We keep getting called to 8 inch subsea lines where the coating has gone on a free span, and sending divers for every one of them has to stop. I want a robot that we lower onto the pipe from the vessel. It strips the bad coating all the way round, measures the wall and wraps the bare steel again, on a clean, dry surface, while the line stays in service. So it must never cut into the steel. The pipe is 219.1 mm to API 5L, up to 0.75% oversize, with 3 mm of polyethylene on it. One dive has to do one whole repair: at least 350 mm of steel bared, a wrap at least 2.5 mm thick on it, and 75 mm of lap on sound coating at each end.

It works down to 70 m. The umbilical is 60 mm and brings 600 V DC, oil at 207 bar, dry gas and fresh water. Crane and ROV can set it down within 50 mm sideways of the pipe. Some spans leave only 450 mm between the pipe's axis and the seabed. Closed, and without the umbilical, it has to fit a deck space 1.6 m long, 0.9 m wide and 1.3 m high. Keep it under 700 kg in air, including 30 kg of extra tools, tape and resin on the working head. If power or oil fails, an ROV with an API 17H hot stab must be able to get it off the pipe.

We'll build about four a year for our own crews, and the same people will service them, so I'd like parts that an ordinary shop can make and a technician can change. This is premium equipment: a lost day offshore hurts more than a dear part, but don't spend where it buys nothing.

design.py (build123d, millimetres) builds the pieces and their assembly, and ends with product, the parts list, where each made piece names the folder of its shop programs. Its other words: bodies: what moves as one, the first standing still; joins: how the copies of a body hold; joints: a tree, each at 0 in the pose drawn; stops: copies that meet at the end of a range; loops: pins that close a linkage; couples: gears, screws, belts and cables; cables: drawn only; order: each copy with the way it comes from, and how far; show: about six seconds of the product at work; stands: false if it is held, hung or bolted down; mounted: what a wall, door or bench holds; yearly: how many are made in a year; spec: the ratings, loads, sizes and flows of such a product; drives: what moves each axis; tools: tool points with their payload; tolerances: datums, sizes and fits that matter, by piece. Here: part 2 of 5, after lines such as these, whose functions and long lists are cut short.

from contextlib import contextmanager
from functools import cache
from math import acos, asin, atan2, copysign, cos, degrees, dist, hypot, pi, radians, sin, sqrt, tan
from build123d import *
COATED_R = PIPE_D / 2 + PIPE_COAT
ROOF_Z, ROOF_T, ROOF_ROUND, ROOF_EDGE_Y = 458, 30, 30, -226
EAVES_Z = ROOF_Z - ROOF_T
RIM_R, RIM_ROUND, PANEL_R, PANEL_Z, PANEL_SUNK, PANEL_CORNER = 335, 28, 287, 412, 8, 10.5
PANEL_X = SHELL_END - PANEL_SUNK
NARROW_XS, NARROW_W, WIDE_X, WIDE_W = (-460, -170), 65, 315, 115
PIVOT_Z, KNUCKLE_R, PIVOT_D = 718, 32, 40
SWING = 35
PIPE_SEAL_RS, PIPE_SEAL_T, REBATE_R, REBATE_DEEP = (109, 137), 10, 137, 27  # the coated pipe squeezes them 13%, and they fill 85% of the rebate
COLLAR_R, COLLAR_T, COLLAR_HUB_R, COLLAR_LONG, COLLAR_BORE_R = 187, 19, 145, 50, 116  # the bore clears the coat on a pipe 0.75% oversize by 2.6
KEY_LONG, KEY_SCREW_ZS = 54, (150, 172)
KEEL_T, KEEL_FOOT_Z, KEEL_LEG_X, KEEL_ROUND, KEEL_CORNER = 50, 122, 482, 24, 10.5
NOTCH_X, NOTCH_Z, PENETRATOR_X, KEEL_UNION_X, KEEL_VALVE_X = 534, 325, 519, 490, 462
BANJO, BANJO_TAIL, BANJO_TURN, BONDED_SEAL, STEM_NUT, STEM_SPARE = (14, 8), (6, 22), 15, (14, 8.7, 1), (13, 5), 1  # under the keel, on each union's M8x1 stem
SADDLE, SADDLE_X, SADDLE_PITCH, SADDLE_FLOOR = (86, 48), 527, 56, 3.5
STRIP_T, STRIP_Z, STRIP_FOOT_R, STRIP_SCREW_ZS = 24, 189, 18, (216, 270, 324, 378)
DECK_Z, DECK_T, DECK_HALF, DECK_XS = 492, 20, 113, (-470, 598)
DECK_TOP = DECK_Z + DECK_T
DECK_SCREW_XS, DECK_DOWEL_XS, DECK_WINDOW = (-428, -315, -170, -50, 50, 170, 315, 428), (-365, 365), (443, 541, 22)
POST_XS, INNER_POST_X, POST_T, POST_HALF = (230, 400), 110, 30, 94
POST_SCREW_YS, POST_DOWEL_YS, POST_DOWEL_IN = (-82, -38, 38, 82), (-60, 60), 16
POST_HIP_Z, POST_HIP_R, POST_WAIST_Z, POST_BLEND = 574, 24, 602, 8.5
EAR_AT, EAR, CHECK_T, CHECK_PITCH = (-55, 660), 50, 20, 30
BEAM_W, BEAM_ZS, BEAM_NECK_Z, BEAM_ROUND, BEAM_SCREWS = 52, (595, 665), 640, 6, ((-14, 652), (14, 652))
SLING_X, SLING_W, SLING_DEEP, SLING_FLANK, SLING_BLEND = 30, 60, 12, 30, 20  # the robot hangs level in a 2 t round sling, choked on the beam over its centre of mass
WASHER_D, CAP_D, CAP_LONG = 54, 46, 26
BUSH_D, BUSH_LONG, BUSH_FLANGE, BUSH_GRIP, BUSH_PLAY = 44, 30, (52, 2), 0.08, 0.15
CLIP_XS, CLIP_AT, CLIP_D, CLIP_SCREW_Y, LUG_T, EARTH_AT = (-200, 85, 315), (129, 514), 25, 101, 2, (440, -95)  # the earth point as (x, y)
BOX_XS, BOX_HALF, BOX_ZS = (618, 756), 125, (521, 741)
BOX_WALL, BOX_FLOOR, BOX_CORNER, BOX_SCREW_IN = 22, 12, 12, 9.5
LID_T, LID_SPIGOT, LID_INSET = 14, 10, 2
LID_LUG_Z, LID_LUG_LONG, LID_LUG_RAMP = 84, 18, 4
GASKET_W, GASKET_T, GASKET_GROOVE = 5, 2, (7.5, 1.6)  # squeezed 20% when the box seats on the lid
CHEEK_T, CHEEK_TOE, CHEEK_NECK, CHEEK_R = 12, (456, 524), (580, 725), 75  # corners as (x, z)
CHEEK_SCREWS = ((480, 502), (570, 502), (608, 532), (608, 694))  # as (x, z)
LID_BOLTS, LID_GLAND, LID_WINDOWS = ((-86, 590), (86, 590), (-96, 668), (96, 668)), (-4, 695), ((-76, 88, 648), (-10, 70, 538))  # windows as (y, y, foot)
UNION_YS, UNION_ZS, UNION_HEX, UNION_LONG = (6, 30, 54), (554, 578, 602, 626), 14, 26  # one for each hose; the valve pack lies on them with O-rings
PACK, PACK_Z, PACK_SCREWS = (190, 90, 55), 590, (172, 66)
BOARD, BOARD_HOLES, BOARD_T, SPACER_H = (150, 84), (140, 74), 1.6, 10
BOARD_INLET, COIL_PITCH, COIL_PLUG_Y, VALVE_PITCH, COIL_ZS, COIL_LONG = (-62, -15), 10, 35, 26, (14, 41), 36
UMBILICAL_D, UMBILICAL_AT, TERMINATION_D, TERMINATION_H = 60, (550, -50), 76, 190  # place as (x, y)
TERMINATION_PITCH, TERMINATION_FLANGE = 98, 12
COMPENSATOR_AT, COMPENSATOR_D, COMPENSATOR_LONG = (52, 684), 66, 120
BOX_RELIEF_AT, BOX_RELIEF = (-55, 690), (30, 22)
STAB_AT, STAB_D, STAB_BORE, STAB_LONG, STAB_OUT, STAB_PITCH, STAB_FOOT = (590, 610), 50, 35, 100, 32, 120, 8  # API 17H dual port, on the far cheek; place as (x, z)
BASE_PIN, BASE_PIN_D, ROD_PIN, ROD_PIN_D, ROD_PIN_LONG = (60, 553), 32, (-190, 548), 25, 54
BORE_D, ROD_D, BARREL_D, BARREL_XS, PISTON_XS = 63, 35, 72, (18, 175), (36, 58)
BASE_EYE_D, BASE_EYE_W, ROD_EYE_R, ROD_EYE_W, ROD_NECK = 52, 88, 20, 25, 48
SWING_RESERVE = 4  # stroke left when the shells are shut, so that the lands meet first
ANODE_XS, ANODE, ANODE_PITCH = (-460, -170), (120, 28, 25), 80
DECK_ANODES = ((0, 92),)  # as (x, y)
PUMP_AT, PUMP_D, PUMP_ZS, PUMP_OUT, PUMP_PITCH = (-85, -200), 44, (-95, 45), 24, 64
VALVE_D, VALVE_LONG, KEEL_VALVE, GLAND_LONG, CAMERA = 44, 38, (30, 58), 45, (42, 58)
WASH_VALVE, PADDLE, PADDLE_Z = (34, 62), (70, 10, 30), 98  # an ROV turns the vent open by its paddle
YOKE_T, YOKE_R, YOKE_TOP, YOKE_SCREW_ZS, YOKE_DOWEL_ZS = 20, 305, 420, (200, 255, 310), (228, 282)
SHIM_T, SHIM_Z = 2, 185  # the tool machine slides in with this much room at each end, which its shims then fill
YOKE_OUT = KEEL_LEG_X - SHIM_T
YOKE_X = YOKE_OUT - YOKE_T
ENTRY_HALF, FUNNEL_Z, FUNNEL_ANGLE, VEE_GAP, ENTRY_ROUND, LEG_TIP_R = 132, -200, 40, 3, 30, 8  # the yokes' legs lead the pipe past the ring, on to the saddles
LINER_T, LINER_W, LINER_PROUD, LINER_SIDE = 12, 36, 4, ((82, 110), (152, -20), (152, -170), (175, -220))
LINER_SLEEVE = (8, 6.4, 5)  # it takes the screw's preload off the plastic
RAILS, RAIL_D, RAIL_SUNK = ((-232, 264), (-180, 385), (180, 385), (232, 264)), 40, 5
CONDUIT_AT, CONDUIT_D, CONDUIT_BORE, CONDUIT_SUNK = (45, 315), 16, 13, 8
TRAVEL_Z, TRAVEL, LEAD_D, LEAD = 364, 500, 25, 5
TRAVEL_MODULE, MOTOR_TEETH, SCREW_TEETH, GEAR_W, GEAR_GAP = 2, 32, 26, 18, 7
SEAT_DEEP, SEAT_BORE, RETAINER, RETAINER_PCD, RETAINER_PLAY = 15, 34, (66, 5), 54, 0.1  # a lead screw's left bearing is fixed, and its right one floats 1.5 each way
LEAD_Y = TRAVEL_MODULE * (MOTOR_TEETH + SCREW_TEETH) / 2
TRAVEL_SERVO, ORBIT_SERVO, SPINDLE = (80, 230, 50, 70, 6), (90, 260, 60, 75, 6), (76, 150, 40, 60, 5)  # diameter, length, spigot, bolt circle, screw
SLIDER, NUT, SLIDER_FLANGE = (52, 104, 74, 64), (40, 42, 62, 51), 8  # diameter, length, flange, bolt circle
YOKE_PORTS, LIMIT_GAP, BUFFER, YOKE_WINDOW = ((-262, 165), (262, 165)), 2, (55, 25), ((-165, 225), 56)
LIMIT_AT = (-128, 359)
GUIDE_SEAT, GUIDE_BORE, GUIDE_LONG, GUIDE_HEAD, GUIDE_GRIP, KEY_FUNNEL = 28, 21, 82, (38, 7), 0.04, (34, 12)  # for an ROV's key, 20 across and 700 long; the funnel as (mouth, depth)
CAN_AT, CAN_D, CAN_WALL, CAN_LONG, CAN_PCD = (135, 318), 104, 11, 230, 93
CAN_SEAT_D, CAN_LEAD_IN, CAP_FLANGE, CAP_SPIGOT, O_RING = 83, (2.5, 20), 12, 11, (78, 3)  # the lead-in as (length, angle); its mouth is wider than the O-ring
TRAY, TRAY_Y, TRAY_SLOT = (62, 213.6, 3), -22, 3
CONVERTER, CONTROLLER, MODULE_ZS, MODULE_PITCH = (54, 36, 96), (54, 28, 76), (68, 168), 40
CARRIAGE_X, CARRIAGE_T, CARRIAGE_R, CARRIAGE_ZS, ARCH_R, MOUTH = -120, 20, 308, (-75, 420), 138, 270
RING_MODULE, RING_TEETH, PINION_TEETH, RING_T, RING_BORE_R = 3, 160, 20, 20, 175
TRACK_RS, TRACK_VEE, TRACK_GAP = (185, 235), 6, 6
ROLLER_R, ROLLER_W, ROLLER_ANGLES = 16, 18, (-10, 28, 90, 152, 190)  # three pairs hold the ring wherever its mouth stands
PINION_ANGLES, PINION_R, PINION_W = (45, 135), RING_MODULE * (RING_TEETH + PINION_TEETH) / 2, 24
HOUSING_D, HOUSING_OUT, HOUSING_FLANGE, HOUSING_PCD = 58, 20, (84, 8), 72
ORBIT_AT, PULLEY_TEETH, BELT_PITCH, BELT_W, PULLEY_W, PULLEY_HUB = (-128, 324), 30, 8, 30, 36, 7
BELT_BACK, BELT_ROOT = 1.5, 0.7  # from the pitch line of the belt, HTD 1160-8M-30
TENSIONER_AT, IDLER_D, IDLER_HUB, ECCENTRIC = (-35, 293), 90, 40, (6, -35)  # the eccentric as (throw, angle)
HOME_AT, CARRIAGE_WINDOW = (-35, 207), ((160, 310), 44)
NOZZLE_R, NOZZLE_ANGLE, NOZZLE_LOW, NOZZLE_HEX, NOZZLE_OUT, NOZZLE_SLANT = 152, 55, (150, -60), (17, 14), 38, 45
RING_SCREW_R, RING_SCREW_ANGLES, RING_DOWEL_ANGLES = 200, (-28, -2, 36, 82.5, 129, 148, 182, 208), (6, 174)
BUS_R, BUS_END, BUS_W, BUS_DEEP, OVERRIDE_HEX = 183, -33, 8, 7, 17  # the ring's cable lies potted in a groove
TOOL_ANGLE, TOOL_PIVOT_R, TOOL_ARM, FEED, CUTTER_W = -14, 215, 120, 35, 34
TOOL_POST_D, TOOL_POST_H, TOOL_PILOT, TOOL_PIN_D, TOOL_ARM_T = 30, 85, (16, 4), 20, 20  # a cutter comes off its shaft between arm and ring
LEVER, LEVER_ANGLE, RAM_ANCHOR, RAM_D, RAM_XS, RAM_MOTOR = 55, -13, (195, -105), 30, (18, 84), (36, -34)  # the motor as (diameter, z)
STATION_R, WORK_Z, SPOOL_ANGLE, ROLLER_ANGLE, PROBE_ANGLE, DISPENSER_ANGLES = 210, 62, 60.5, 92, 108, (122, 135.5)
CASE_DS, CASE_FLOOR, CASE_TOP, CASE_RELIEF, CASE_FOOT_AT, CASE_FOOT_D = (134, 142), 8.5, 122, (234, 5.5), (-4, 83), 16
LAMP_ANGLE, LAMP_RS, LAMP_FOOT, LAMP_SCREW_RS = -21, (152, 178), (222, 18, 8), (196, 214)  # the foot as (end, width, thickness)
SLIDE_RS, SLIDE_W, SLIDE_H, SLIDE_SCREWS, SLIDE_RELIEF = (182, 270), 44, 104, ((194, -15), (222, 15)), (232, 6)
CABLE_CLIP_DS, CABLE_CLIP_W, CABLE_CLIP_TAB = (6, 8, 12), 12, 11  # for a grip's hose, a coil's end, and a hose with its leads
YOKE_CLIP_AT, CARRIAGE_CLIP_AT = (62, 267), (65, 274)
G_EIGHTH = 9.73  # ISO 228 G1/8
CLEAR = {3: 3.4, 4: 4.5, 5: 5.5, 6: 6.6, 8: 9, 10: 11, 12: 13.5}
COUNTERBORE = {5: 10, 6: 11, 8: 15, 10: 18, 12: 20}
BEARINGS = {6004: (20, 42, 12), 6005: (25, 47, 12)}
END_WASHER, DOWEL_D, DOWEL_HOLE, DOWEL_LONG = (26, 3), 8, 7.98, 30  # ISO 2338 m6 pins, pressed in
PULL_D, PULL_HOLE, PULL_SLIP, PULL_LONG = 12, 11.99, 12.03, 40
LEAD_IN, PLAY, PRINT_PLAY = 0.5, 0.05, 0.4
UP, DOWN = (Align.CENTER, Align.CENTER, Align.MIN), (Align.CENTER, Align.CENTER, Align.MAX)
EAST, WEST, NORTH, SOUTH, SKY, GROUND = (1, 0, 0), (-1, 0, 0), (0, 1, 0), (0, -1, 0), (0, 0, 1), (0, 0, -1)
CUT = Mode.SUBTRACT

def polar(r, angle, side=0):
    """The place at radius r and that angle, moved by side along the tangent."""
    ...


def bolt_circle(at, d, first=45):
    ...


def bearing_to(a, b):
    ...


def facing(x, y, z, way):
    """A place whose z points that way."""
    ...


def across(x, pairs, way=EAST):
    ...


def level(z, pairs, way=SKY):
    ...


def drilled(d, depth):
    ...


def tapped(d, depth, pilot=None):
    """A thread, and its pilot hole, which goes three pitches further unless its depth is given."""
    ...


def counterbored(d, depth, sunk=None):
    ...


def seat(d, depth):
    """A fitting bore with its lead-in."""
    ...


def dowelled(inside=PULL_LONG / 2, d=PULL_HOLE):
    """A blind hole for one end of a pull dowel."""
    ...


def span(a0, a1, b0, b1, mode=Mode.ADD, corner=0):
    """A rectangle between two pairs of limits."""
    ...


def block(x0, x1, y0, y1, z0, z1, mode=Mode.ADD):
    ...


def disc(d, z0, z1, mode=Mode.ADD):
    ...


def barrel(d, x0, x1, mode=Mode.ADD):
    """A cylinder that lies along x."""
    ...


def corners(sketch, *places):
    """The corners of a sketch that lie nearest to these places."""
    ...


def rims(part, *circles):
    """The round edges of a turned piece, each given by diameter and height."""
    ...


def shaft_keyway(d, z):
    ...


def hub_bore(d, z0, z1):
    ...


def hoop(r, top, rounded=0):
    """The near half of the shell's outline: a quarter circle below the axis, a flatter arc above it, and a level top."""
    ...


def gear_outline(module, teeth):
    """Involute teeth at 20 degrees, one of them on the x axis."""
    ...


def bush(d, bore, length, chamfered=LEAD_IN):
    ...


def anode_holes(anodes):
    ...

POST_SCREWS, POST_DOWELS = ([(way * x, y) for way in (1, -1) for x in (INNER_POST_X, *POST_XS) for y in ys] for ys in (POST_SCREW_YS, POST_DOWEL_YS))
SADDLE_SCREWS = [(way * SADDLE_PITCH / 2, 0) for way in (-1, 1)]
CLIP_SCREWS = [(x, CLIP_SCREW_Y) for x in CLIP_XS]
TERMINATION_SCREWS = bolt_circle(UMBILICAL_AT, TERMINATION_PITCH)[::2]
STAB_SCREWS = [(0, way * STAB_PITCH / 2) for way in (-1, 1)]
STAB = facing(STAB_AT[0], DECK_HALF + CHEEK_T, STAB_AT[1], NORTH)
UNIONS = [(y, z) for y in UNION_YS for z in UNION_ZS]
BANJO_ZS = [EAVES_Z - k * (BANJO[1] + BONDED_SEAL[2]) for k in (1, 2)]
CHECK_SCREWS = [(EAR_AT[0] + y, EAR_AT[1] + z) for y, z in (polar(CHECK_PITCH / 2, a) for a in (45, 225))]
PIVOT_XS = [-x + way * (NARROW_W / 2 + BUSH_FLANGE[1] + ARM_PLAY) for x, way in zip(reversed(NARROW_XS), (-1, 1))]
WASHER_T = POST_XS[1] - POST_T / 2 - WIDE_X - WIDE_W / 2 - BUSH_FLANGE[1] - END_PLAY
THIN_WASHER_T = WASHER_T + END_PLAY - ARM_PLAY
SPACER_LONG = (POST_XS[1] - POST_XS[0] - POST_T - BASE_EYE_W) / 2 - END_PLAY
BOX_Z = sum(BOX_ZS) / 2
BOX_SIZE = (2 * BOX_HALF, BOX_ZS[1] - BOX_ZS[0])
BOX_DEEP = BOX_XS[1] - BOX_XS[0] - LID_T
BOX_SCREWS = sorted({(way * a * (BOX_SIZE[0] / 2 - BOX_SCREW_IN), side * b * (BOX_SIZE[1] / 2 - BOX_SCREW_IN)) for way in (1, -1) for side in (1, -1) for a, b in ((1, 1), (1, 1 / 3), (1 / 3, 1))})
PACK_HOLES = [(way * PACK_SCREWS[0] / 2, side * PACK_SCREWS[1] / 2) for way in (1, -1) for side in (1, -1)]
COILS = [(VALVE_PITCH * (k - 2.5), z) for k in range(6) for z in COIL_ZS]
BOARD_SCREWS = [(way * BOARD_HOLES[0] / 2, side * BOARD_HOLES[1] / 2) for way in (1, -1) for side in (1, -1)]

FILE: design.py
def make_keel():
    shoulder_x, shoulder_z = PANEL_X - KEEL_ROUND, ROOF_Z - KEEL_ROUND
    neck = shoulder_x - KEEL_CORNER
    with BuildPart() as keel:
        with BuildSketch(Plane.XZ):
            with BuildLine():
                FilletPolyline((0, EAVES_Z), (NOTCH_X, EAVES_Z), (NOTCH_X, NOTCH_Z), (KEEL_LEG_X, NOTCH_Z), radius=KEEL_CORNER)
                Polyline((KEEL_LEG_X, NOTCH_Z), (KEEL_LEG_X, KEEL_FOOT_Z), (PANEL_X, KEEL_FOOT_Z), (PANEL_X, shoulder_z))
                RadiusArc((PANEL_X, shoulder_z), (shoulder_x, ROOF_Z), -KEEL_ROUND)
                RadiusArc((shoulder_x, ROOF_Z), (neck, ROOF_Z + KEEL_CORNER), KEEL_CORNER)
                Polyline((neck, ROOF_Z + KEEL_CORNER), (neck, DECK_Z), (0, DECK_Z), (0, EAVES_Z))
            make_face()
        extrude(amount=KEEL_T / 2, both=True)
        with Locations(*across(PANEL_X, [(0, z) for z in STRIP_SCREW_ZS])):
            tapped(6, 14)
        with Locations(*across(PANEL_X, [(0, z) for z in KEY_SCREW_ZS])):
            tapped(8, 17)
        with Locations(*across(KEEL_LEG_X, [(0, z) for z in YOKE_SCREW_ZS], WEST)):
            tapped(12, 26)
        with Locations(*across(KEEL_LEG_X, [(0, z) for z in YOKE_DOWEL_ZS], WEST)):
            dowelled(PULL_LONG / 2 - SHIM_T, PULL_D)
        for x, d, depth in ((PENETRATOR_X, 24, 23), (KEEL_UNION_X, G_EIGHTH, 11), (KEEL_VALVE_X, 20, 23)):
            with Locations((x, 0, DECK_Z)):
                tapped(d, depth, DECK_Z - EAVES_Z + KEEL_CORNER)
        with Locations(*[(x, 0, DECK_Z) for x in DECK_SCREW_XS if x > 0]):
            tapped(12, 26)
        with Locations((DECK_DOWEL_XS[1], 0, DECK_Z)):
            dowelled()
        with Locations(*[facing(SADDLE_X + x, y, KEEL_FOOT_Z, GROUND) for x, y in SADDLE_SCREWS]):
            tapped(5, 11)
        mirror(about=Plane.YZ)
    return keel.part


def make_saddle():
    """The hard seat against which the grips draw the pipe."""
    with BuildPart() as saddle:
        with BuildSketch(Plane.YZ):
            span(-SADDLE[1] / 2, SADDLE[1] / 2, 0, KEEL_FOOT_Z)
            Circle(COATED_R + PLAY, mode=CUT)
        extrude(amount=SADDLE[0] / 2, both=True)
        with Locations(*level(0, SADDLE_SCREWS, GROUND)):
            counterbored(5, KEEL_FOOT_Z, KEEL_FOOT_Z - SADDLE_FLOOR)
    return saddle.part


def make_seam_strip():
    x, z, outer = PANEL_X - KEEL_ROUND, ROOF_Z - KEEL_ROUND, KEEL_ROUND + STRIP_T
    toe = (x + outer + STRIP_FOOT_R, STRIP_Z + 3)
    with BuildPart() as strip:
        with BuildSketch(Plane.XZ):
            with BuildLine():
                Polyline((PANEL_X, z), (PANEL_X, STRIP_Z), (toe[0], STRIP_Z), toe)
                RadiusArc(toe, (x + outer, toe[1] + STRIP_FOOT_R), STRIP_FOOT_R)
                Line((x + outer, toe[1] + STRIP_FOOT_R), (x + outer, z))
                RadiusArc((x + outer, z), (x, z + outer), -outer)
                Line((x, z + outer), (x, ROOF_Z))
                RadiusArc((x, ROOF_Z), (PANEL_X, z), KEEL_ROUND)
            make_face()
        extrude(amount=KEEL_T / 2 - 1, both=True)
        with Locations(*across(PANEL_X + STRIP_T, [(0, z) for z in STRIP_SCREW_ZS])):
            counterbored(6, STRIP_T, 6)
    return strip.part


def make_collar_key():
    with BuildPart() as key:
        with BuildSketch():
            Circle(COLLAR_R)
            Circle(COLLAR_BORE_R, mode=CUT)
            span(-KEEL_T / 2, KEEL_T / 2, 0, COLLAR_R + 1, Mode.INTERSECT)
        extrude(amount=KEY_LONG)
        disc(2 * REBATE_R, 0, REBATE_DEEP, CUT)
        with Locations(*[(0, y, KEY_LONG) for y in KEY_SCREW_ZS]):
            counterbored(8, KEY_LONG)
    return key.part


def make_key_seal():
    with BuildPart() as seal:
        with BuildSketch():
            Circle(PIPE_SEAL_RS[1])
            Circle(PIPE_SEAL_RS[0], mode=CUT)
            span(-KEEL_T / 2, KEEL_T / 2, 0, COLLAR_R, Mode.INTERSECT)
        extrude(amount=PIPE_SEAL_T)
    return seal.part


def make_deck():
    x0, x1, half = DECK_WINDOW
    with BuildPart() as deck:
        with BuildSketch(Plane.XY.offset(DECK_Z)):
            span(*DECK_XS, -DECK_HALF, DECK_HALF)
            for way in (-1, 1):  # a socket reaches each fitting in the keel
                span(way * x0, way * x1, -half, half, CUT, corner=half - 2)
        extrude(amount=DECK_T)
        with Locations(*[(x, 0, DECK_TOP) for x in DECK_SCREW_XS]):
            counterbored(12, DECK_T)
        for places, d in (
            (POST_SCREWS, CLEAR[12]),
            ([*POST_DOWELS, *[(x, 0) for x in DECK_DOWEL_XS]], PULL_SLIP),
            (TERMINATION_SCREWS, 12),
            (anode_holes(DECK_ANODES), 8),
            ([*CLIP_SCREWS, EARTH_AT], 6),
        ):
            with Locations(*level(DECK_TOP, places)):
                drilled(d, DECK_T)
        with Locations(*[facing(x, way * DECK_HALF, z, (0, way, 0)) for x, z in CHEEK_SCREWS[:2] for way in (-1, 1)]):
            tapped(6, 13)
    return deck.part


def post(top, waist_z):
    """A cross plate of the frame, with a bore for a cylinder's base pin on each side."""
    with BuildPart() as part:
        with BuildSketch(Plane.YZ) as outline:
            side = [(POST_HALF, DECK_TOP), (POST_HALF, POST_HIP_Z), (KNUCKLE_R, waist_z), *[(KNUCKLE_R, top)] * (top > waist_z)]
            Polygon(*side, *[(-y, z) for y, z in reversed(side)], align=None)
            fillet(corners(outline, (-POST_HALF, POST_HIP_Z), (POST_HALF, POST_HIP_Z)), POST_HIP_R)
            if top > waist_z:
                with Locations((0, top)):
                    Circle(KNUCKLE_R)
                ear = [(EAR_AT[0] + y, EAR_AT[1] + z) for y, z in (polar(EAR / sqrt(2), a) for a in (90, 180, 270))]
                Polygon((0, ear[0][1]), *ear, (0, ear[2][1]), align=None)
                fillet([v for v in outline.vertices() if waist_z - 1 < v.Y < top - 1], POST_BLEND)
        extrude(amount=POST_T / 2, both=True)
        for way in (-1, 1):
            with Locations(*across(way * POST_T / 2, [(-BASE_PIN[0], BASE_PIN[1]), BASE_PIN], (way, 0, 0))):
                seat(BASE_PIN_D, POST_T)
            with Locations(facing(0, way * POST_HALF, BASE_PIN[1], (0, way, 0))):
                drilled(6, POST_HALF - BASE_PIN[0])
        with Locations(*[facing(0, y, DECK_TOP, GROUND) for y in POST_SCREW_YS]):
            tapped(12, 26)
        with Locations(*[facing(0, y, DECK_TOP, GROUND) for y in POST_DOWEL_YS]):
            dowelled(POST_DOWEL_IN)
    return part.part


def make_pivot_post():
    with BuildPart() as part:
        add(post(PIVOT_Z, POST_WAIST_Z))
        with Locations(facing(POST_T / 2, 0, PIVOT_Z, EAST), facing(-POST_T / 2, 0, PIVOT_Z, WEST)):
            seat(PIVOT_D, POST_T)
        for places, d in ((BEAM_SCREWS, CLEAR[8]), (CHECK_SCREWS, 6)):
            with Locations(*across(POST_T / 2, places)):
                drilled(d, POST_T)
    return part.part


def make_inner_post():
    with BuildPart() as part:
        add(post(BEAM_ZS[0], BEAM_ZS[0]))
        with Locations((0, 0, BEAM_ZS[0])):
            tapped(12, 26)
    return part.part


def make_beam():
    end, step = POST_XS[0] - POST_T / 2, INNER_POST_X + POST_T / 2
    floor, mouth = SLING_W / 2, SLING_W / 2 + SLING_DEEP / tan(radians(SLING_FLANK))
    sling_seat = [(SLING_X + x, BEAM_ZS[0] + z) for x, z in ((-mouth, 0), (mouth, 0), (floor, SLING_DEEP), (-floor, SLING_DEEP))]
    with BuildPart() as beam:
        with BuildSketch(Plane.XZ) as side:
            span(-step, step, *BEAM_ZS)
            span(-end, end, BEAM_NECK_Z, BEAM_ZS[1])  # the cylinders rise into the room under the ends
            fillet(corners(side, (-step, BEAM_NECK_Z), (step, BEAM_NECK_Z)), KEEL_CORNER)
            Polygon(*sling_seat, align=None, mode=CUT)
            fillet(corners(side, *sling_seat), SLING_BLEND)
        extrude(amount=BEAM_W / 2, both=True)
        sides = beam.edges().group_by(Axis.Y)
        fillet(sides[0] + sides[-1], BEAM_ROUND)
        with Locations((-INNER_POST_X, 0, BEAM_ZS[1]), (INNER_POST_X, 0, BEAM_ZS[1])):
            counterbored(12, BEAM_ZS[1] - BEAM_ZS[0])
        with Locations(*across(end, BEAM_SCREWS), *across(-end, BEAM_SCREWS, WEST)):
            tapped(8, 17)
    return beam.part


def pin(d, length, thread=0, chamfered=1):
    """A pin that slips into an H7 bore of d, tapped at both ends if a thread is named."""
    with BuildPart() as part:
        add(bush(d - PLAY, 0, length, chamfered))
        if thread:
            with Locations((0, 0, length), facing(0, 0, 0, GROUND)):
                tapped(thread, 2 * thread + 2)
    return part.part


def make_pivot_pin():
    return pin(PIVOT_D, PIVOT_XS[1] - PIVOT_XS[0], 12)


def make_short_base_pin():
    return pin(BASE_PIN_D, POST_XS[0] - INNER_POST_X + POST_T)


def make_long_base_pin():
    return pin(BASE_PIN_D, POST_XS[1] - POST_XS[0] + POST_T)


def rod_pin(width):
    """It ends flush with its arm, behind a keeper, and is drawn out by its thread."""
    with BuildPart() as part:
        add(pin(ROD_PIN_D, (width + ROD_PIN_LONG) / 2))
        with Locations(facing(0, 0, 0, GROUND)):
            tapped(8, 14)
    return part.part


def make_rod_pin():
    return rod_pin(NARROW_W)


def make_long_rod_pin():
    return rod_pin(WIDE_W)


def make_pin_cap():
    with BuildPart() as cap:
        disc(CAP_D, 0, CAP_LONG)
        chamfer(rims(cap, (CAP_D, CAP_LONG)), 3)
        with Locations((0, 0, CAP_LONG)):
            counterbored(12, CAP_LONG)
    return cap.part


def make_thrust_washer():
    return bush(WASHER_D, PIVOT_D + 0.5, WASHER_T)


def make_thin_thrust_washer():
    return bush(WASHER_D, PIVOT_D + 0.5, THIN_WASHER_T)


def make_eye_spacer():
    return bush(CAP_D, BASE_PIN_D + 0.5, SPACER_LONG)


def make_pivot_bush():
    with BuildPart() as part:
        disc(BUSH_FLANGE[0], -BUSH_FLANGE[1], 0)
        disc(BUSH_D + BUSH_GRIP, 0, BUSH_LONG)
        chamfer(rims(part, (BUSH_D + BUSH_GRIP, BUSH_LONG)), LEAD_IN)
        disc(PIVOT_D + BUSH_PLAY, -BUSH_FLANGE[1], BUSH_LONG, CUT)  # room to swell in water
    return part.part


def swung(place, centre, angle):
    y, z = polar(dist(place, centre), bearing_to(centre, place) + angle)
    return (centre[0] + y, centre[1] + z)


CYLINDER_SHUT = dist(BASE_PIN, ROD_PIN)
CYLINDER_STROKE = dist(BASE_PIN, swung(ROD_PIN, (0, PIVOT_Z), -SWING)) - CYLINDER_SHUT


def make_swing_cylinder():
    with BuildPart() as cylinder:
        disc(BASE_EYE_D, -BASE_EYE_W / 2, BASE_EYE_W / 2)
        barrel(BARREL_D, *BARREL_XS)
        block(30, 62, -BARREL_D / 2 - 8, 0, -16, 16)  # ports and sensor plug
        barrel(BORE_D, PISTON_XS[0] - SWING_RESERVE, PISTON_XS[1] + CYLINDER_STROKE, CUT)
        barrel(ROD_D + 0.1, PISTON_XS[1], BARREL_XS[1], CUT)
        disc(BASE_PIN_D, -BASE_EYE_W / 2, BASE_EYE_W / 2, CUT)
    return cylinder.part


def make_swing_rod():
    with BuildPart() as rod:
        barrel(BORE_D - 0.1, *PISTON_XS)
        barrel(ROD_D, PISTON_XS[1], CYLINDER_SHUT - ROD_NECK)
        with Locations((CYLINDER_SHUT, 0, 0)):
            block(-ROD_NECK, 0, -12, 12, -ROD_EYE_W / 2, ROD_EYE_W / 2)
            disc(2 * ROD_EYE_R, -ROD_EYE_W / 2, ROD_EYE_W / 2)
            disc(ROD_PIN_D, -ROD_EYE_W / 2, ROD_EYE_W / 2, CUT)
    return rod.part


def make_check_block():
    with BuildPart() as valve:
        with BuildSketch():
            RectangleRounded(EAR - 2, EAR - 2, 5)
        extrude(amount=CHECK_T)
        block(-EAR / 2, 4 - EAR / 2, -16, 16, 6, CHECK_T - 6, CUT)  # its ports lie in a slot
        with Locations((-CHECK_PITCH / 2, 0, CHECK_T), (CHECK_PITCH / 2, 0, CHECK_T)):
            counterbored(6, CHECK_T, 6)
    return valve.part


def make_hose_clip():
    y, z = CLIP_AT[0] - CLIP_SCREW_Y, CLIP_AT[1] - DECK_TOP
    with BuildPart() as clip:
        block(-8, 8, -8, y, 0, LUG_T)
        with Locations((0, y, z)):
            barrel(CLIP_D + 2 * LUG_T, -8, 8)
            barrel(CLIP_D, -8, 8, CUT)
        disc(CLEAR[6], 0, LUG_T, CUT)
    return clip.part


def clip_eye(d):
    """The middle of a cable clip's eye from its screw, as (y, z)."""
    return (CABLE_CLIP_TAB + LUG_T + d / 2, LUG_T + d / 2)


def cable_clip(d):
    half = CABLE_CLIP_W / 2
    with BuildPart() as clip:
        block(-half, half, -half, clip_eye(d)[0], 0, LUG_T)
        with Locations((0, *clip_eye(d))):
            barrel(d + 2 * LUG_T, -half, half)
            barrel(d, -half, half, CUT)
        disc(CLEAR[5], 0, LUG_T, CUT)
    return clip.part


def make_earth_lug():
    with BuildPart() as lug:
        disc(13, 0, LUG_T)
        block(0, 24, -3, 3, 0, LUG_T)
        with Locations((0, 0, 3)):
            barrel(6, 12, 24)
        disc(CLEAR[6], 0, LUG_T, CUT)
    return lug.part


# ---------------------------------------------------------------- box and its bracket


@cache
def make_near_cheek():
    with BuildPart() as cheek:
        with BuildSketch(Plane.XZ.offset(DECK_HALF)):
            with BuildLine():
                FilletPolyline(CHEEK_NECK, (CHEEK_NECK[0], CHEEK_TOE[1]), CHEEK_TOE, radius=CHEEK_R)
                Polyline(CHEEK_TOE, (CHEEK_TOE[0], DECK_Z), (BOX_XS[0], DECK_Z), (BOX_XS[0], CHEEK_NECK[1]), CHEEK_NECK)
            make_face()
        extrude(amount=CHEEK_T, dir=SOUTH)
        with Locations(*[facing(x, -DECK_HALF - CHEEK_T, z, SOUTH) for x, z in CHEEK_SCREWS]):
            counterbored(6, CHEEK_T)
    return cheek.part


def make_far_cheek():
    with BuildPart() as cheek:
        add(mirror(make_near_cheek(), Plane.XZ, mode=Mode.PRIVATE))
        with Locations(*[STAB * Pos(*at) for at in STAB_SCREWS]):
            drilled(8, CHEEK_T)
    return cheek.part


def make_box_plate():
    thick = BOX_XS[0] - DECK_XS[1]
    with BuildPart() as plate:
        with BuildSketch():
            span(-DECK_HALF, DECK_HALF, DECK_Z, CHEEK_NECK[1])
            for window in LID_WINDOWS:
                span(*window, BOX_ZS[1], CUT, corner=10)
        extrude(amount=thick)
        with Locations(*level(thick, LID_BOLTS)):
            drilled(CLEAR[8], thick)
        with Locations(*[facing(way * DECK_HALF, z, x - DECK_XS[1], (way, 0, 0)) for x, z in CHEEK_SCREWS[2:] for way in (-1, 1)]):
            tapped(6, 13)
    return plate.part


def box_room(less=0, mode=Mode.ADD):
    RectangleRounded(BOX_SIZE[0] - 2 * (BOX_WALL + less), BOX_SIZE[1] - 2 * (BOX_WALL + less), BOX_CORNER - less, mode=mode)


def on_lid(pairs):
    return [(y, z - BOX_Z) for y, z in pairs]


def make_box():
    with BuildPart() as box:
        Box(*BOX_SIZE, BOX_DEEP, align=UP)
        with BuildSketch():
            box_room()
        extrude(amount=BOX_DEEP - BOX_FLOOR, mode=CUT)
        with Locations(*level(0, BOX_SCREWS, GROUND)):
            tapped(6, 15)
    return box.part


def make_box_lid():
    thick = LID_T + LID_SPIGOT
    with BuildPart() as lid:
        with BuildSketch() as outline:
            Rectangle(BOX_SIZE[0] - 2 * LID_INSET, BOX_SIZE[1] - 2 * LID_INSET)
            side = [(BOX_HALF - LID_INSET, LID_LUG_LONG / 2 + LID_LUG_RAMP), (BOX_HALF, LID_LUG_LONG / 2)]
            lug = side + [(y, -z) for y, z in reversed(side)]
            with Locations((0, LID_LUG_Z), (0, -LID_LUG_Z)):  # two lugs on each side, flush with the box
                Polygon(*[(-y, z) for y, z in lug], *reversed(lug), align=None)
            fillet(corners(outline, *[(way * y, at * LID_LUG_Z + z) for way in (-1, 1) for at in (-1, 1) for y, z in lug[::3]]), PANEL_CORNER)
        extrude(amount=LID_T)
        with BuildSketch(Plane.XY.offset(LID_T)):
            box_room(0.3 - GASKET_GROOVE[0])
        extrude(amount=-GASKET_GROOVE[1], mode=CUT)
        with BuildSketch():
            box_room(0.3)
        extrude(amount=thick)
        with Locations(*level(0, BOX_SCREWS, GROUND)):
            counterbored(6, LID_T)
        with Locations(*level(0, on_lid(LID_BOLTS), GROUND)):
            tapped(8, 17)
        for at, d in ((LID_GLAND, 24), (COMPENSATOR_AT, 20), (BOX_RELIEF_AT, 20)):
            with Locations(*level(0, on_lid([at]), GROUND)):
                drilled(d, thick)
        with Locations(*level(0, on_lid(UNIONS), GROUND)):
            tapped(G_EIGHTH, 11, thick)
        with Locations(*[(x, y + PACK_Z - BOX_Z, thick) for x, y in PACK_HOLES]):
            tapped(6, 17)
    return lid.part


def make_box_gasket():
    with BuildPart() as gasket:
        with BuildSketch():
            box_room(-1 - GASKET_W)
            box_room(-1, CUT)
        extrude(amount=GASKET_T)
    return gasket.part


def make_valve_pack():
    with BuildPart() as pack:
        Box(*PACK, align=UP)
        with Locations(*[facing(x, PACK[1] / 2, z, NORTH) for x, z in COILS]):
            disc(24, 0, COIL_LONG)
        with Locations(*level(PACK[2], PACK_HOLES)):
            counterbored(6, PACK[2], 10)
        with Locations(*level(PACK[2], BOARD_SCREWS)):
            drilled(3, 8)
    return pack.part


def make_valve_driver_board():
    with BuildPart() as board:
        with BuildSketch():
            RectangleRounded(*BOARD, 3)
            with Locations(*BOARD_SCREWS):
                Circle(1.6, mode=CUT)
        extrude(amount=BOARD_T)
    return board.part


def make_board_spacer():
    with BuildPart() as spacer:
        with BuildSketch():
            RegularPolygon(2.75, 6, major_radius=False)
        extrude(amount=SPACER_H)
        disc(3, -6, 0)
        disc(3, SPACER_H - 6, SPACER_H, CUT)
    return spacer.part


def make_termination():
    with BuildPart() as pot:
        with BuildSketch():
            SlotCenterToCenter(TERMINATION_PITCH, 24, rotation=45)
        extrude(amount=TERMINATION_FLANGE)
        disc(TERMINATION_D, 0, TERMINATION_H / 2)
        with Locations((0, 0, TERMINATION_H / 2)):
            Cone(TERMINATION_D / 2, UMBILICAL_D / 2 + 2, TERMINATION_H / 2, align=UP)  # bend restrictor
        with Locations(*level(TERMINATION_FLANGE, bolt_circle((0, 0), TERMINATION_PITCH)[::2])):
            drilled(CLEAR[12], TERMINATION_FLANGE)
    return pot.part


def make_hot_stab():
    with BuildPart() as stab:
        block(-10, 10, -STAB_PITCH / 2 - 9, STAB_PITCH / 2 + 9, 0, STAB_FOOT)
        with Locations(facing(0, 0, STAB_OUT, NORTH)):
            disc(STAB_D, -STAB_LONG / 2, STAB_LONG / 2)
            disc(STAB_BORE, -STAB_LONG / 2, STAB_LONG / 2, CUT)
        with Locations(*level(STAB_FOOT, STAB_SCREWS)):
            drilled(CLEAR[8], STAB_FOOT)
    return stab.part


def hose_union(stem=0):
    """It stands on z = 0; a stem leads on through the wall, and feeds two banjos by cross holes."""
    with BuildPart() as union:
        with BuildSketch():
            RegularPolygon(UNION_HEX / 2, 6, major_radius=False)
        extrude(amount=8)
        disc(11, 8, UNION_LONG)
        disc(G_EIGHTH, -8, 0)
        if stem:
            disc(8, -stem, -8)
            with Locations(*[(0, 0, z + BANJO[1] / 2 - DECK_Z) for z in BANJO_ZS]):
                barrel(2.5, -4, 4, CUT)
        disc(4, BANJO_ZS[1] - DECK_Z if stem else -8, UNION_LONG, CUT)
    return union.part


def make_banjo():
    with BuildPart() as banjo:
        disc(BANJO[0], 0, BANJO[1])
        with Locations((0, 0, BANJO[1] / 2)):
            barrel(BANJO_TAIL[0], 0, BANJO_TAIL[1])
            barrel(3, 0, BANJO_TAIL[1], CUT)
            disc(10.5, -2, 2, CUT)
        disc(8.1, 0, BANJO[1], CUT)
    return banjo.part


def make_stem_nut():
    with BuildPart() as nut:
        with BuildSketch():
            RegularPolygon(STEM_NUT[0] / 2, 6, major_radius=False)
            Circle(4, mode=CUT)
        extrude(amount=STEM_NUT[1])
    return nut.part


def cartridge(d, length, thread, nose):
    """A round unit that stands on z = 0 and screws in by its nose."""
    with BuildPart() as unit:
        with BuildSketch():
            RegularPolygon(d / 2, 6)
        extrude(amount=10)
        disc(d if d > 40 else d - 8, 10, length)
        chamfer(unit.edges().group_by(Axis.Z)[-1], 2)
        disc(thread, -nose, 0)
    return unit.part


def make_vent_valve():
    with BuildPart() as valve:
        add(cartridge(*KEEL_VALVE, 20, YOKE_T))
        disc(PADDLE[1] - 2, KEEL_VALVE[1], PADDLE_Z)
        with Locations((0, 0, PADDLE_Z)):
            Box(*PADDLE, align=UP)
    return valve.part


def make_anode():
    with BuildPart() as anode:
        Box(*ANODE, align=UP)
        chamfer(anode.edges().group_by(Axis.Z)[-1], 4)
        with Locations(*level(ANODE[2], anode_holes([(0, 0)]))):
            counterbored(8, ANODE[2], 10)
    return anode.part


def make_pump():
    """Its foot lies on z = 0, and y points up."""
    with BuildPart() as pump:
        with BuildSketch():
            SlotCenterToCenter(PUMP_PITCH, 20)
        extrude(amount=10)
        with Locations(facing(0, 0, PUMP_OUT, NORTH)):
            disc(PUMP_D, PUMP_ZS[0] + 15, PUMP_ZS[1])
            disc(PUMP_D - 8, PUMP_ZS[0], PUMP_ZS[0] + 15)  # strainer
        with Locations((-PUMP_PITCH / 2, 0, 10), (PUMP_PITCH / 2, 0, 10)):
            drilled(CLEAR[8], 10)
    return pump.part


# ---------------------------------------------------------------- tool machine inside the keel

LEADS = ((-LEAD_Y, TRAVEL_Z), (LEAD_Y, TRAVEL_Z))
PINIONS = [polar(PINION_R, a) for a in PINION_ANGLES]
ROLLERS = [polar(r, a) for a in ROLLER_ANGLES for r in (TRACK_RS[0] - ROLLER_R, TRACK_RS[1] + ROLLER_R)]
RING_SCREWS = [polar(RING_SCREW_R, a) for a in RING_SCREW_ANGLES]
RING_DOWELS = [polar(STATION_R + 10, a) for a in RING_DOWEL_ANGLES]
RING_Z = TRACK_GAP + RING_T  # from the carriage's face to the back of the ring gear
WORK_X = CARRIAGE_X + RING_Z + RING_T + WORK_Z  # the middle of the tools at mid travel

HOUSING_BACK = -CARRIAGE_T - HOUSING_FLANGE[1]
PULLEY_Z = HOUSING_BACK - 0.2  # the pulleys' hubs start here
PULLEY_D = PULLEY_TEETH * BELT_PITCH / pi
SEAT_LONG = PULLEY_HUB + PULLEY_W - 0.5
BUFFER_XS = (CARRIAGE_X - CARRIAGE_T - SLIDER_FLANGE - TRAVEL / 2, CARRIAGE_X - CARRIAGE_T + SLIDER[1] + TRAVEL / 2)
BUFFER_PIN_Z = BUFFER[1] - DOWEL_D
BUFFER_PIN_XS = (BUFFER_XS[0] - BUFFER_PIN_Z, BUFFER_XS[1] + BUFFER_PIN_Z)
SLIDER_SCREWS = [hole for places, sizes in ((RAILS, SLIDER), (LEADS, NUT)) for at in places for hole in bolt_circle(at, sizes[3])]
LINER_SCREWS = [(way * y, z) for way in (-1, 1) for y, z in LINER_SIDE]
RETAINER_SCREWS = [hole for at in LEADS for hole in bolt_circle(at, RETAINER_PCD)]
FLOAT = (SEAT_DEEP - BEARINGS[6004][2]) / 2
SHOULDER_XS = (-YOKE_X - 2 * FLOAT, YOKE_X + FLOAT)  # of the lead screws
GEAR_X = YOKE_OUT + GEAR_GAP
IDLER_AT = tuple(a + b for a, b in zip(TENSIONER_AT, polar(*ECCENTRIC)))
NOZZLES = [NOZZLE_LOW, polar(NOZZLE_R, NOZZLE_ANGLE), polar(NOZZLE_R, 180 - NOZZLE_ANGLE), (-NOZZLE_LOW[0], NOZZLE_LOW[1])]


def plate_outline(r, zs):
    """Both halves of the shell's outline at radius r, between two heights."""
    with BuildSketch() as outline:
        add(hoop(r, zs[1], 2 * PANEL_CORNER))
        mirror(about=Plane.YZ)
        span(-r, r, -r - 1, zs[0], CUT)
    return outline.sketch


def entry(wider=0):
    """The way by which the pipe comes in: a funnel, parallel sides narrower than the ring's mouth, and a square vee."""
    apex, flare = (COATED_R + VEE_GAP) * sqrt(2), polar(YOKE_R / 2, FUNNEL_ANGLE - 90)
    side = [(ENTRY_HALF + flare[0], FUNNEL_Z + flare[1]), (ENTRY_HALF, FUNNEL_Z), (ENTRY_HALF, apex - ENTRY_HALF)]
    with BuildSketch() as way:
        Polygon(*side, (0, apex), *[(-y, z) for y, z in reversed(side)], align=None)
        fillet([v for v in way.vertices() if v.Y > FUNNEL_Z - 1], ENTRY_ROUND + LINER_W / 3)
        if wider:
            offset(amount=wider)
    return way.sketch


def legs(inner, outer=None):
    """The yoke's outline outside the pipe's way, or a band of it, with rounded tips."""
    with BuildSketch() as outline:
        add(plate_outline(YOKE_R, (-YOKE_R, YOKE_TOP)))
        add(entry(inner), mode=CUT)
        if outer:
            add(entry(outer), mode=Mode.INTERSECT)
        fillet(outline.vertices().group_by(Axis.Y)[0], LEG_TIP_R)
    return outline.sketch


def make_yoke():
    """Its face at z = 0 looks toward the carriage."""
    with BuildPart() as yoke:
        extrude(legs(LINER_PROUD), YOKE_T, dir=SKY)
        with Locations(*level(0, LEADS, GROUND)):
            seat(BEARINGS[6004][1], SEAT_DEEP)
            drilled(SEAT_BORE, YOKE_T)
        with Locations(*level(0, RAILS, GROUND)):
            seat(RAIL_D, RAIL_SUNK)
        with Locations(*level(YOKE_T, RAILS)):
            counterbored(10, YOKE_T, 10)
        with Locations(*[facing(way * CONDUIT_AT[0], CONDUIT_AT[1], 0, GROUND) for way in (-1, 1)]):
            drilled(CONDUIT_D + 0.2, CONDUIT_SUNK + 0.5)
            drilled(CONDUIT_BORE, YOKE_T)
        with Locations((*ORBIT_AT, YOKE_T)):
            drilled(*GUIDE_HEAD)
            drilled(GUIDE_SEAT, YOKE_T)
        with Locations(facing(0, TRAVEL_Z, 0, GROUND)):
            seat(TRAVEL_SERVO[2], YOKE_T)
        for places, d in (
            (bolt_circle((0, TRAVEL_Z), TRAVEL_SERVO[3]), CLEAR[6]),
            (bolt_circle(CAN_AT, CAN_PCD, 0), CLEAR[5]),
            ([(0, z) for z in YOKE_SCREW_ZS], CLEAR[12]),
            ([(0, z) for z in YOKE_DOWEL_ZS], PULL_SLIP),
            (LINER_SCREWS, 6),
            ([*RETAINER_SCREWS, YOKE_CLIP_AT], 5),
            ([*YOKE_PORTS, LIMIT_AT], 20),
            ([CAN_AT], 38),
            ([YOKE_WINDOW[0], (-YOKE_WINDOW[0][0], YOKE_WINDOW[0][1])], YOKE_WINDOW[1]),
        ):
            with Locations(*level(YOKE_T, places)):
                drilled(d, YOKE_T)
    return yoke.part


def make_yoke_shim():
    """Cut from the sheet, 1 to 3 thick, that fills the gap as it is measured."""
    with BuildPart() as shim:
        with BuildSketch():
            span(-KEEL_T / 2, KEEL_T / 2, SHIM_Z, NOTCH_Z, corner=3)
            with Locations(*[(0, z) for z in YOKE_SCREW_ZS + YOKE_DOWEL_ZS]):
                Circle(CLEAR[12] / 2, mode=CUT)
        extrude(amount=SHIM_T)
    return shim.part


def make_key_guide():
    """It leads an ROV's key through the right yoke to the orbit servo's socket, wherever the carriage stands."""
    with BuildPart() as guide:
        disc(GUIDE_HEAD[0] - 0.5, -GUIDE_HEAD[1], 0)
        disc(GUIDE_SEAT + GUIDE_GRIP, -YOKE_T, -GUIDE_HEAD[1])
        disc(GUIDE_SEAT - 1, -GUIDE_LONG, -YOKE_T)
        with Locations((0, 0, -YOKE_T)):
            Cone((GUIDE_SEAT - 1) / 2, (GUIDE_SEAT + GUIDE_GRIP) / 2, 2, align=DOWN)  # leads the seat in
        chamfer(rims(guide, (GUIDE_SEAT - 1, -GUIDE_LONG)), LEAD_IN)
        drilled(GUIDE_BORE, GUIDE_LONG)
        Cone(GUIDE_BORE / 2, KEY_FUNNEL[0] / 2, KEY_FUNNEL[1], align=DOWN, mode=CUT)
    return guide.part


def make_bearing_retainer():
    with BuildPart() as retainer:
        disc(RETAINER[0], -RETAINER[1], 0)
        disc(BEARINGS[6004][1] - 0.2, 0, 2 * FLOAT - RETAINER_PLAY)
        chamfer(rims(retainer, (BEARINGS[6004][1] - 0.2, 2 * FLOAT - RETAINER_PLAY)), LEAD_IN)
        disc(SEAT_BORE, -RETAINER[1], 2 * FLOAT, CUT)
        with Locations(*bolt_circle((0, 0), RETAINER_PCD)):
            drilled(CLEAR[5], RETAINER[1])
    return retainer.part


def make_gear_spacer():
    return bush(END_WASHER[0], BEARINGS[6004][0] + 0.2, GEAR_X - SHOULDER_XS[1] - BEARINGS[6004][2], 0)


def make_landing_liner():
    with BuildPart() as liner:
        extrude(legs(0, LINER_W), LINER_T, dir=SKY)
        with Locations(*level(0, LINER_SCREWS, GROUND)):
            drilled(LINER_SLEEVE[0], LINER_T)
            drilled(COUNTERBORE[6], LINER_T - LINER_SLEEVE[2])
    return liner.part


def make_rail():
    end = YOKE_X + RAIL_SUNK
    with BuildPart() as rail:
        add(pin(RAIL_D, 2 * end, 10))
        with Locations(*[facing(RAIL_D / 2, 0, end + x, EAST) for x in BUFFER_PIN_XS]):
            drilled(DOWEL_HOLE, RAIL_D)  # level, where they weaken it least
    return rail.part


def make_conduit():
    """The left end's leads run inside it; the coiled lead and the coiled hose to the carriage slide on it."""
    return bush(CONDUIT_D, CONDUIT_BORE, 2 * (YOKE_X + CONDUIT_SUNK), 0)


def make_lead_screw():
    """Both journals are 0.5 short, so that the end screws clamp the bearings' inner rings."""
    bore, _, width = BEARINGS[6004]
    with BuildPart() as screw:
        disc(LEAD_D, *SHOULDER_XS)
        disc(bore, SHOULDER_XS[0] - width + 0.5, GEAR_X - 0.5)
        disc(16, GEAR_X - 0.5, GEAR_X)
        add(Pos(0, 0, GEAR_X) * shaft_end(16, GEAR_W - 0.5))
        with Locations(facing(0, 0, SHOULDER_XS[0] - width + 0.5, GROUND)):
            drilled(6, 15)
    return screw.part


def shaft_end(d, length):
    """A keyed seat from z = 0 up, tapped for the screw that holds the hub on."""
    with BuildPart() as end:
        disc(d, 0, length)
        shaft_keyway(d, length / 2)
        with Locations((0, 0, length)):
            drilled(6, 15)
    return end.part


def flanged_slider(bore, d, length, flange, circle):
    with BuildPart() as slider:
        disc(flange, -SLIDER_FLANGE, 0)
        disc(d, 0, length)
        chamfer(rims(slider, (d, length)), 1)
        disc(bore + PLAY, -SLIDER_FLANGE, length, CUT)
        with Locations(*bolt_circle((0, 0), circle)):
            drilled(CLEAR[5], SLIDER_FLANGE)
    return slider.part


def make_buffer_collar():
    with BuildPart() as collar:
        add(bush(BUFFER[0], RAIL_D, BUFFER[1], 1))
        with Locations(facing(BUFFER[0] / 2, 0, BUFFER_PIN_Z, EAST)):
            drilled(DOWEL_D, BUFFER[0])
    return collar.part


def spur_gear(teeth):
    with BuildPart() as gear:
        extrude(gear_outline(TRAVEL_MODULE, teeth), GEAR_W, dir=SKY)
        hub_bore(16, 0, GEAR_W)
    return gear.part


def make_motor_gear():
    return spur_gear(MOTOR_TEETH)


def make_screw_gear():
    return spur_gear(SCREW_TEETH)


def make_end_washer():
    return bush(END_WASHER[0], CLEAR[6], END_WASHER[1], 0)


def motor(d, length, spigot, circle, screw, first=45):
    """An oil-filled motor: its flange lies on z = 0, its body below."""
    with BuildPart() as case:
        disc(d, -0.4 * length, 0)
        disc(d - 6, 14 - length, -0.4 * length)
        disc(d, -length, 14 - length)
        disc(spigot, 0, 4)
        disc(25.1, -40, 4, CUT)
        disc(36, -40, -20, CUT)
        with Locations(*bolt_circle((0, 0), circle, first)):
            drilled(screw, 14)
    return case.part


def make_orbit_servo():
    with BuildPart() as case:
        add(motor(*ORBIT_SERVO, first=0))
        with BuildSketch(Plane.XY.offset(-ORBIT_SERVO[1])):  # an ROV's key frees the brake here, and turns the ring's mouth down
            RegularPolygon(OVERRIDE_HEX / 2, 6, major_radius=False)
        extrude(amount=2 * KEY_FUNNEL[1], mode=CUT)
        with Locations(facing(0, 0, -ORBIT_SERVO[1], GROUND)):
            Cone(GUIDE_BORE / 2, KEY_FUNNEL[0] / 2, KEY_FUNNEL[1], align=DOWN, mode=CUT)
    return case.part


def motor_shaft(shoulder, d, length):
    with BuildPart() as shaft:
        disc(35.9, -39.95, -20.05)
        disc(25, -30, shoulder)
        add(Pos(0, 0, shoulder) * shaft_end(d, length))
    return shaft.part


def make_canister_tube():
    with BuildPart() as tube:
        add(bush(CAN_D, CAN_D - 2 * CAN_WALL, CAN_LONG, 0))
        for end in (facing(0, 0, CAN_LONG, SKY), facing(0, 0, 0, GROUND)):
            with Locations(end):
                drilled(CAN_SEAT_D, CAP_SPIGOT + 1)
                Cone(CAN_SEAT_D / 2, CAN_SEAT_D / 2 + CAN_LEAD_IN[0] * tan(radians(CAN_LEAD_IN[1])), CAN_LEAD_IN[0], align=DOWN, mode=CUT)
                with Locations(*bolt_circle((0, 0), CAN_PCD, 0)):
                    tapped(5, 15)
    return tube.part


def make_canister_cap():
    ring_z = CAP_SPIGOT / 2
    with BuildPart() as cap:
        disc(CAN_D, -CAP_FLANGE, 0)
        disc(CAN_SEAT_D - 0.1, 0, CAP_SPIGOT)
        chamfer(rims(cap, (CAN_SEAT_D - 0.1, CAP_SPIGOT)), 1)
        disc(CAN_D, ring_z - 2, ring_z + 2, CUT)
        disc(O_RING[0] + 0.2, ring_z - 2, ring_z + 2)
        disc(24, -CAP_FLANGE, CAP_SPIGOT, CUT)
        block(-CAN_D / 2, CAN_D / 2, TRAY_Y - TRAY[2] / 2 - 0.5, TRAY_Y + TRAY[2] / 2 + 0.5, CAP_SPIGOT - TRAY_SLOT, CAP_SPIGOT, CUT)
        with Locations(*bolt_circle((0, 0), CAN_PCD, 0)):
            drilled(CLEAR[5], CAP_FLANGE)
    return cap.part


MODULE_SCREWS = [(0, z + way * MODULE_PITCH / 2) for z in MODULE_ZS for way in (-1, 1)]


def make_tray():
    with BuildPart() as tray:
        with BuildSketch():
            span(-TRAY[0] / 2, TRAY[0] / 2, (CAN_LONG - TRAY[1]) / 2, (CAN_LONG + TRAY[1]) / 2, corner=1)
            with Locations(*MODULE_SCREWS):
                Circle(CLEAR[3] / 2, mode=CUT)
        extrude(amount=TRAY[2])
    return tray.part


def module(width, height, length):
    with BuildPart() as case:
        Box(width, length, height, align=UP)
        chamfer(case.edges().group_by(Axis.Z)[-1], 2)
        with Locations(*level(0, [(0, -MODULE_PITCH / 2), (0, MODULE_PITCH / 2)], GROUND)):
            drilled(3, 7)
    return case.part


def make_carriage_plate():
    """Its face at z = 0 looks toward the ring."""
    with BuildPart() as plate:
        with BuildSketch() as outline:
            add(plate_outline(CARRIAGE_R, CARRIAGE_ZS))
            Circle(ARCH_R, mode=CUT)
            span(-ARCH_R, ARCH_R, CARRIAGE_ZS[0], 0, CUT)
            fillet(outline.vertices().group_by(Axis.Y)[0], PANEL_CORNER)
        extrude(amount=-CARRIAGE_T)
        for places, d in ((RAILS, SLIDER[0]), (LEADS, NUT[0]), (PINIONS, HOUSING_D)):
            with Locations(*level(-CARRIAGE_T, places, GROUND)):
                seat(d, CARRIAGE_T)
        for places, d in (
            ([*SLIDER_SCREWS, CARRIAGE_CLIP_AT], 5),
            ([hole for at in PINIONS for hole in bolt_circle(at, HOUSING_PCD)], 5),
            (bolt_circle(ORBIT_AT, ORBIT_SERVO[3], 0), CLEAR[6]),
            ([ORBIT_AT], ORBIT_SERVO[2] + 0.2),
            ([*ROLLERS, TENSIONER_AT], 10),
            ([HOME_AT], 20),
            (NOZZLES, 12),
            ([CONDUIT_AT], CONDUIT_D + 5),
            ([CARRIAGE_WINDOW[0]], CARRIAGE_WINDOW[1]),
        ):
            with Locations(*places):
                drilled(d, CARRIAGE_T)
    return plate.part


def make_pinion_housing():
    _, outside, width = BEARINGS[6005]
    with BuildPart() as housing:
        disc(HOUSING_FLANGE[0], HOUSING_BACK, -CARRIAGE_T)
        disc(HOUSING_D - PLAY, -CARRIAGE_T, HOUSING_OUT)
        chamfer(rims(housing, (HOUSING_D - PLAY, HOUSING_OUT)), 1)
        disc(40, HOUSING_BACK, HOUSING_OUT, CUT)
        with Locations((0, 0, HOUSING_OUT), facing(0, 0, HOUSING_BACK, GROUND)):
            seat(outside, width)
        with Locations(*level(-CARRIAGE_T, bolt_circle((0, 0), HOUSING_PCD))):
            drilled(CLEAR[5], HOUSING_FLANGE[1])
    return housing.part


def pinion_blank():
    """Turned from the pulley's end upward; z counts from the carriage's face."""
    end = PULLEY_Z - SEAT_LONG
    with BuildPart() as blank:
        disc(RING_MODULE * (PINION_TEETH + 2), RING_Z, RING_Z + PINION_W)
        disc(30, HOUSING_OUT, RING_Z)
        disc(BEARINGS[6005][0], PULLEY_Z, HOUSING_OUT)
        disc(20, end, PULLEY_Z)
        chamfer(rims(blank, (20, end), (BEARINGS[6005][0], PULLEY_Z)), LEAD_IN)
        with Locations(facing(0, 0, end, GROUND)):
            tapped(6, 15)
    return blank.part


def make_pinion():
    with BuildPart() as pinion:
        add(pinion_blank())
        disc(2 * HOUSING_D, RING_Z, RING_Z + PINION_W, CUT)
        extrude(Pos(0, 0, RING_Z) * gear_outline(RING_MODULE, PINION_TEETH), PINION_W, dir=SKY)
        shaft_keyway(20, PULLEY_Z - SEAT_LONG / 2)
    return pinion.part


def pulley(keyed):
    with BuildPart() as part:
        disc(30, 0, PULLEY_HUB)
        disc(PULLEY_D - 2 * BELT_ROOT, PULLEY_HUB, PULLEY_HUB + PULLEY_W)
        for z in (PULLEY_HUB, PULLEY_HUB + PULLEY_W - 2):
            disc(82, z, z + 2)
        if keyed:
            hub_bore(20, 0, PULLEY_HUB + PULLEY_W)
        else:
            disc(20 - BUSH_GRIP, 0, PULLEY_HUB + PULLEY_W, CUT)
    return part.part


def make_belt_tensioner():
    with BuildPart() as roller:
        disc(10, -CARRIAGE_T, 12)
        disc(IDLER_HUB, PULLEY_Z - PULLEY_HUB, -CARRIAGE_T)
        with Locations(polar(*ECCENTRIC)):
            disc(IDLER_D, PULLEY_Z - PULLEY_HUB - PULLEY_W, PULLEY_Z - PULLEY_HUB)
    return roller.part


def belt_outline(out):
    """The belt's way round the wheels, so far outside its pitch line; the idler's radius counts backward."""
    wheels = [*((at, PULLEY_D / 2 + out) for at in reversed(PINIONS)), (IDLER_AT, out - BELT_BACK - IDLER_D / 2), (ORBIT_AT, PULLEY_D / 2 + out)]
    ways = [bearing_to(a, b) - degrees(asin((rb - ra) / dist(a, b))) for (a, ra), (b, rb) in zip(wheels, wheels[1:] + wheels[:1])]
    arcs = []
    for k, (at, r) in enumerate(wheels):
        wrap = copysign((ways[k] - ways[k - 1]) * copysign(1, r) % 360, r)
        arcs.append([Vector(at) + polar(r, ways[k - 1] + share * wrap - 90) for share in (0, 0.5, 1)])
    with BuildSketch() as outline:
        with BuildLine():
            for k, arc in enumerate(arcs):
                Line(arcs[k - 1][2], arc[0])
                ThreePointArc(*arc)
        make_face()
    return outline.sketch


def make_belt():
    with BuildPart() as belt:
        extrude(belt_outline(BELT_BACK), BELT_W, dir=SKY)
        extrude(belt_outline(-BELT_ROOT), BELT_W, dir=SKY, mode=CUT)
    return belt.part


def make_wash_nozzle():
    """Its lance reaches through the carriage's plate, and its slit looks at the pipe aslant, toward the tools."""
    tip = CARRIAGE_T + NOZZLE_OUT
    with BuildPart() as nozzle:
        with BuildSketch():
            RegularPolygon(NOZZLE_HEX[0] / 2, 6, major_radius=False)
        extrude(amount=-NOZZLE_HEX[1])
        disc(12, 0, CARRIAGE_T)
        disc(9, CARRIAGE_T, tip)
        disc(4, -NOZZLE_HEX[1] / 2, tip - 2, CUT)
        with Locations(Pos(0, 0, tip - 7) * Rot(0, -NOZZLE_SLANT, 0)):
            block(0, 8, -5, 5, -0.5, 0.5, CUT)
    return nozzle.part


def make_v_roller():
    middle, land = TRACK_GAP + RING_T / 2, RING_T / 2 - TRACK_VEE
    with BuildPart() as roller:
        with BuildSketch(Plane.XZ):
            side = [(0, ROLLER_W / 2), (ROLLER_R + ROLLER_W / 2 - land - PLAY, ROLLER_W / 2), (ROLLER_R - 0.5 - PLAY, land - 0.5)]
            Polygon(*[(r, middle - z) for r, z in side], *[(r, middle + z) for r, z in reversed(side)], align=None)
        revolve(axis=Axis.Z)
        disc(20, 0, middle)
        disc(10, -CARRIAGE_T - 12, 0)
    return roller.part


def open_ring(inner):
    """Cuts the bore and the mouth, through which the pipe enters, out of a sketch."""
    Circle(inner, mode=CUT)
    span(-MOUTH / 2, MOUTH / 2, -MOUTH, 0, CUT)


def make_track_ring():
    with BuildPart() as track:
        add(bush(2 * TRACK_RS[1], 2 * TRACK_RS[0], RING_T, 0))
        chamfer(track.edges().filter_by(GeomType.CIRCLE), TRACK_VEE)
        block(-MOUTH / 2, MOUTH / 2, -MOUTH, 0, 0, RING_T, CUT)
        for places, d in ((RING_SCREWS, 8), (RING_DOWELS, DOWEL_HOLE)):
            with Locations(*level(RING_T, places)):
                drilled(d, RING_T)
    return track.part


def tool_places(x, y):
    """A place in the miller's station, and its mirror image in the brush's."""
    y, z = polar(x, TOOL_ANGLE, y)
    return [(y, z), (-y, z)]


STUD_STATIONS = [polar(STATION_R, a) for a in (SPOOL_ANGLE, *DISPENSER_ANGLES)]
SLIDE_HOLES = [polar(r, a, side) for a in (ROLLER_ANGLE, PROBE_ANGLE) for r, side in SLIDE_SCREWS]
CASE_FEET = [(CASE_FOOT_AT[0], way * CASE_FOOT_AT[1]) for way in (-1, 1)]
CASE_HOLES = [polar(STATION_R + x, SPOOL_ANGLE, y) for x, y in CASE_FEET]
LAMP_ANGLES = (LAMP_ANGLE, 180 - LAMP_ANGLE)
LAMP_HOLES = [polar(r, a) for a in LAMP_ANGLES for r in LAMP_SCREW_RS]
TOOL_POSTS = tool_places(TOOL_PIVOT_R, 0) + tool_places(*RAM_ANCHOR)


def ring_gear_plate(outline):
    last_gap = 16.5 * 360 / RING_TEETH  # the teeth end in a gap on both sides of the mouth
    with BuildPart() as plate:
        with BuildSketch():
            add(outline)
            open_ring(RING_BORE_R)
            Polygon((0, 0), polar(2 * MOUTH, 270 - last_gap), polar(2 * MOUTH, 270 + last_gap), align=None, mode=CUT)
        extrude(amount=RING_T)
    return plate.part


def make_ring_gear():
    with BuildPart() as gear:
        add(ring_gear_plate(gear_outline(RING_MODULE, RING_TEETH)))
        for places, d in ((RING_SCREWS, CLEAR[8]), (RING_DOWELS, DOWEL_HOLE), (STUD_STATIONS, 12), (SLIDE_HOLES + CASE_HOLES + LAMP_HOLES, 6), (TOOL_POSTS, 10)):
            with Locations(*level(RING_T, places)):
                drilled(d, RING_T)
        with Locations(*level(RING_T, TOOL_POSTS)):
            drilled(TOOL_PILOT[0], TOOL_PILOT[1] + 0.5)
        with BuildSketch(Plane.XY.offset(RING_T)):
            SlotArc(Edge.make_three_point_arc(*[polar(BUS_R, a) for a in (BUS_END, 90, 180 - BUS_END)]), BUS_W)
        extrude(amount=-BUS_DEEP, mode=CUT)
    return gear.part
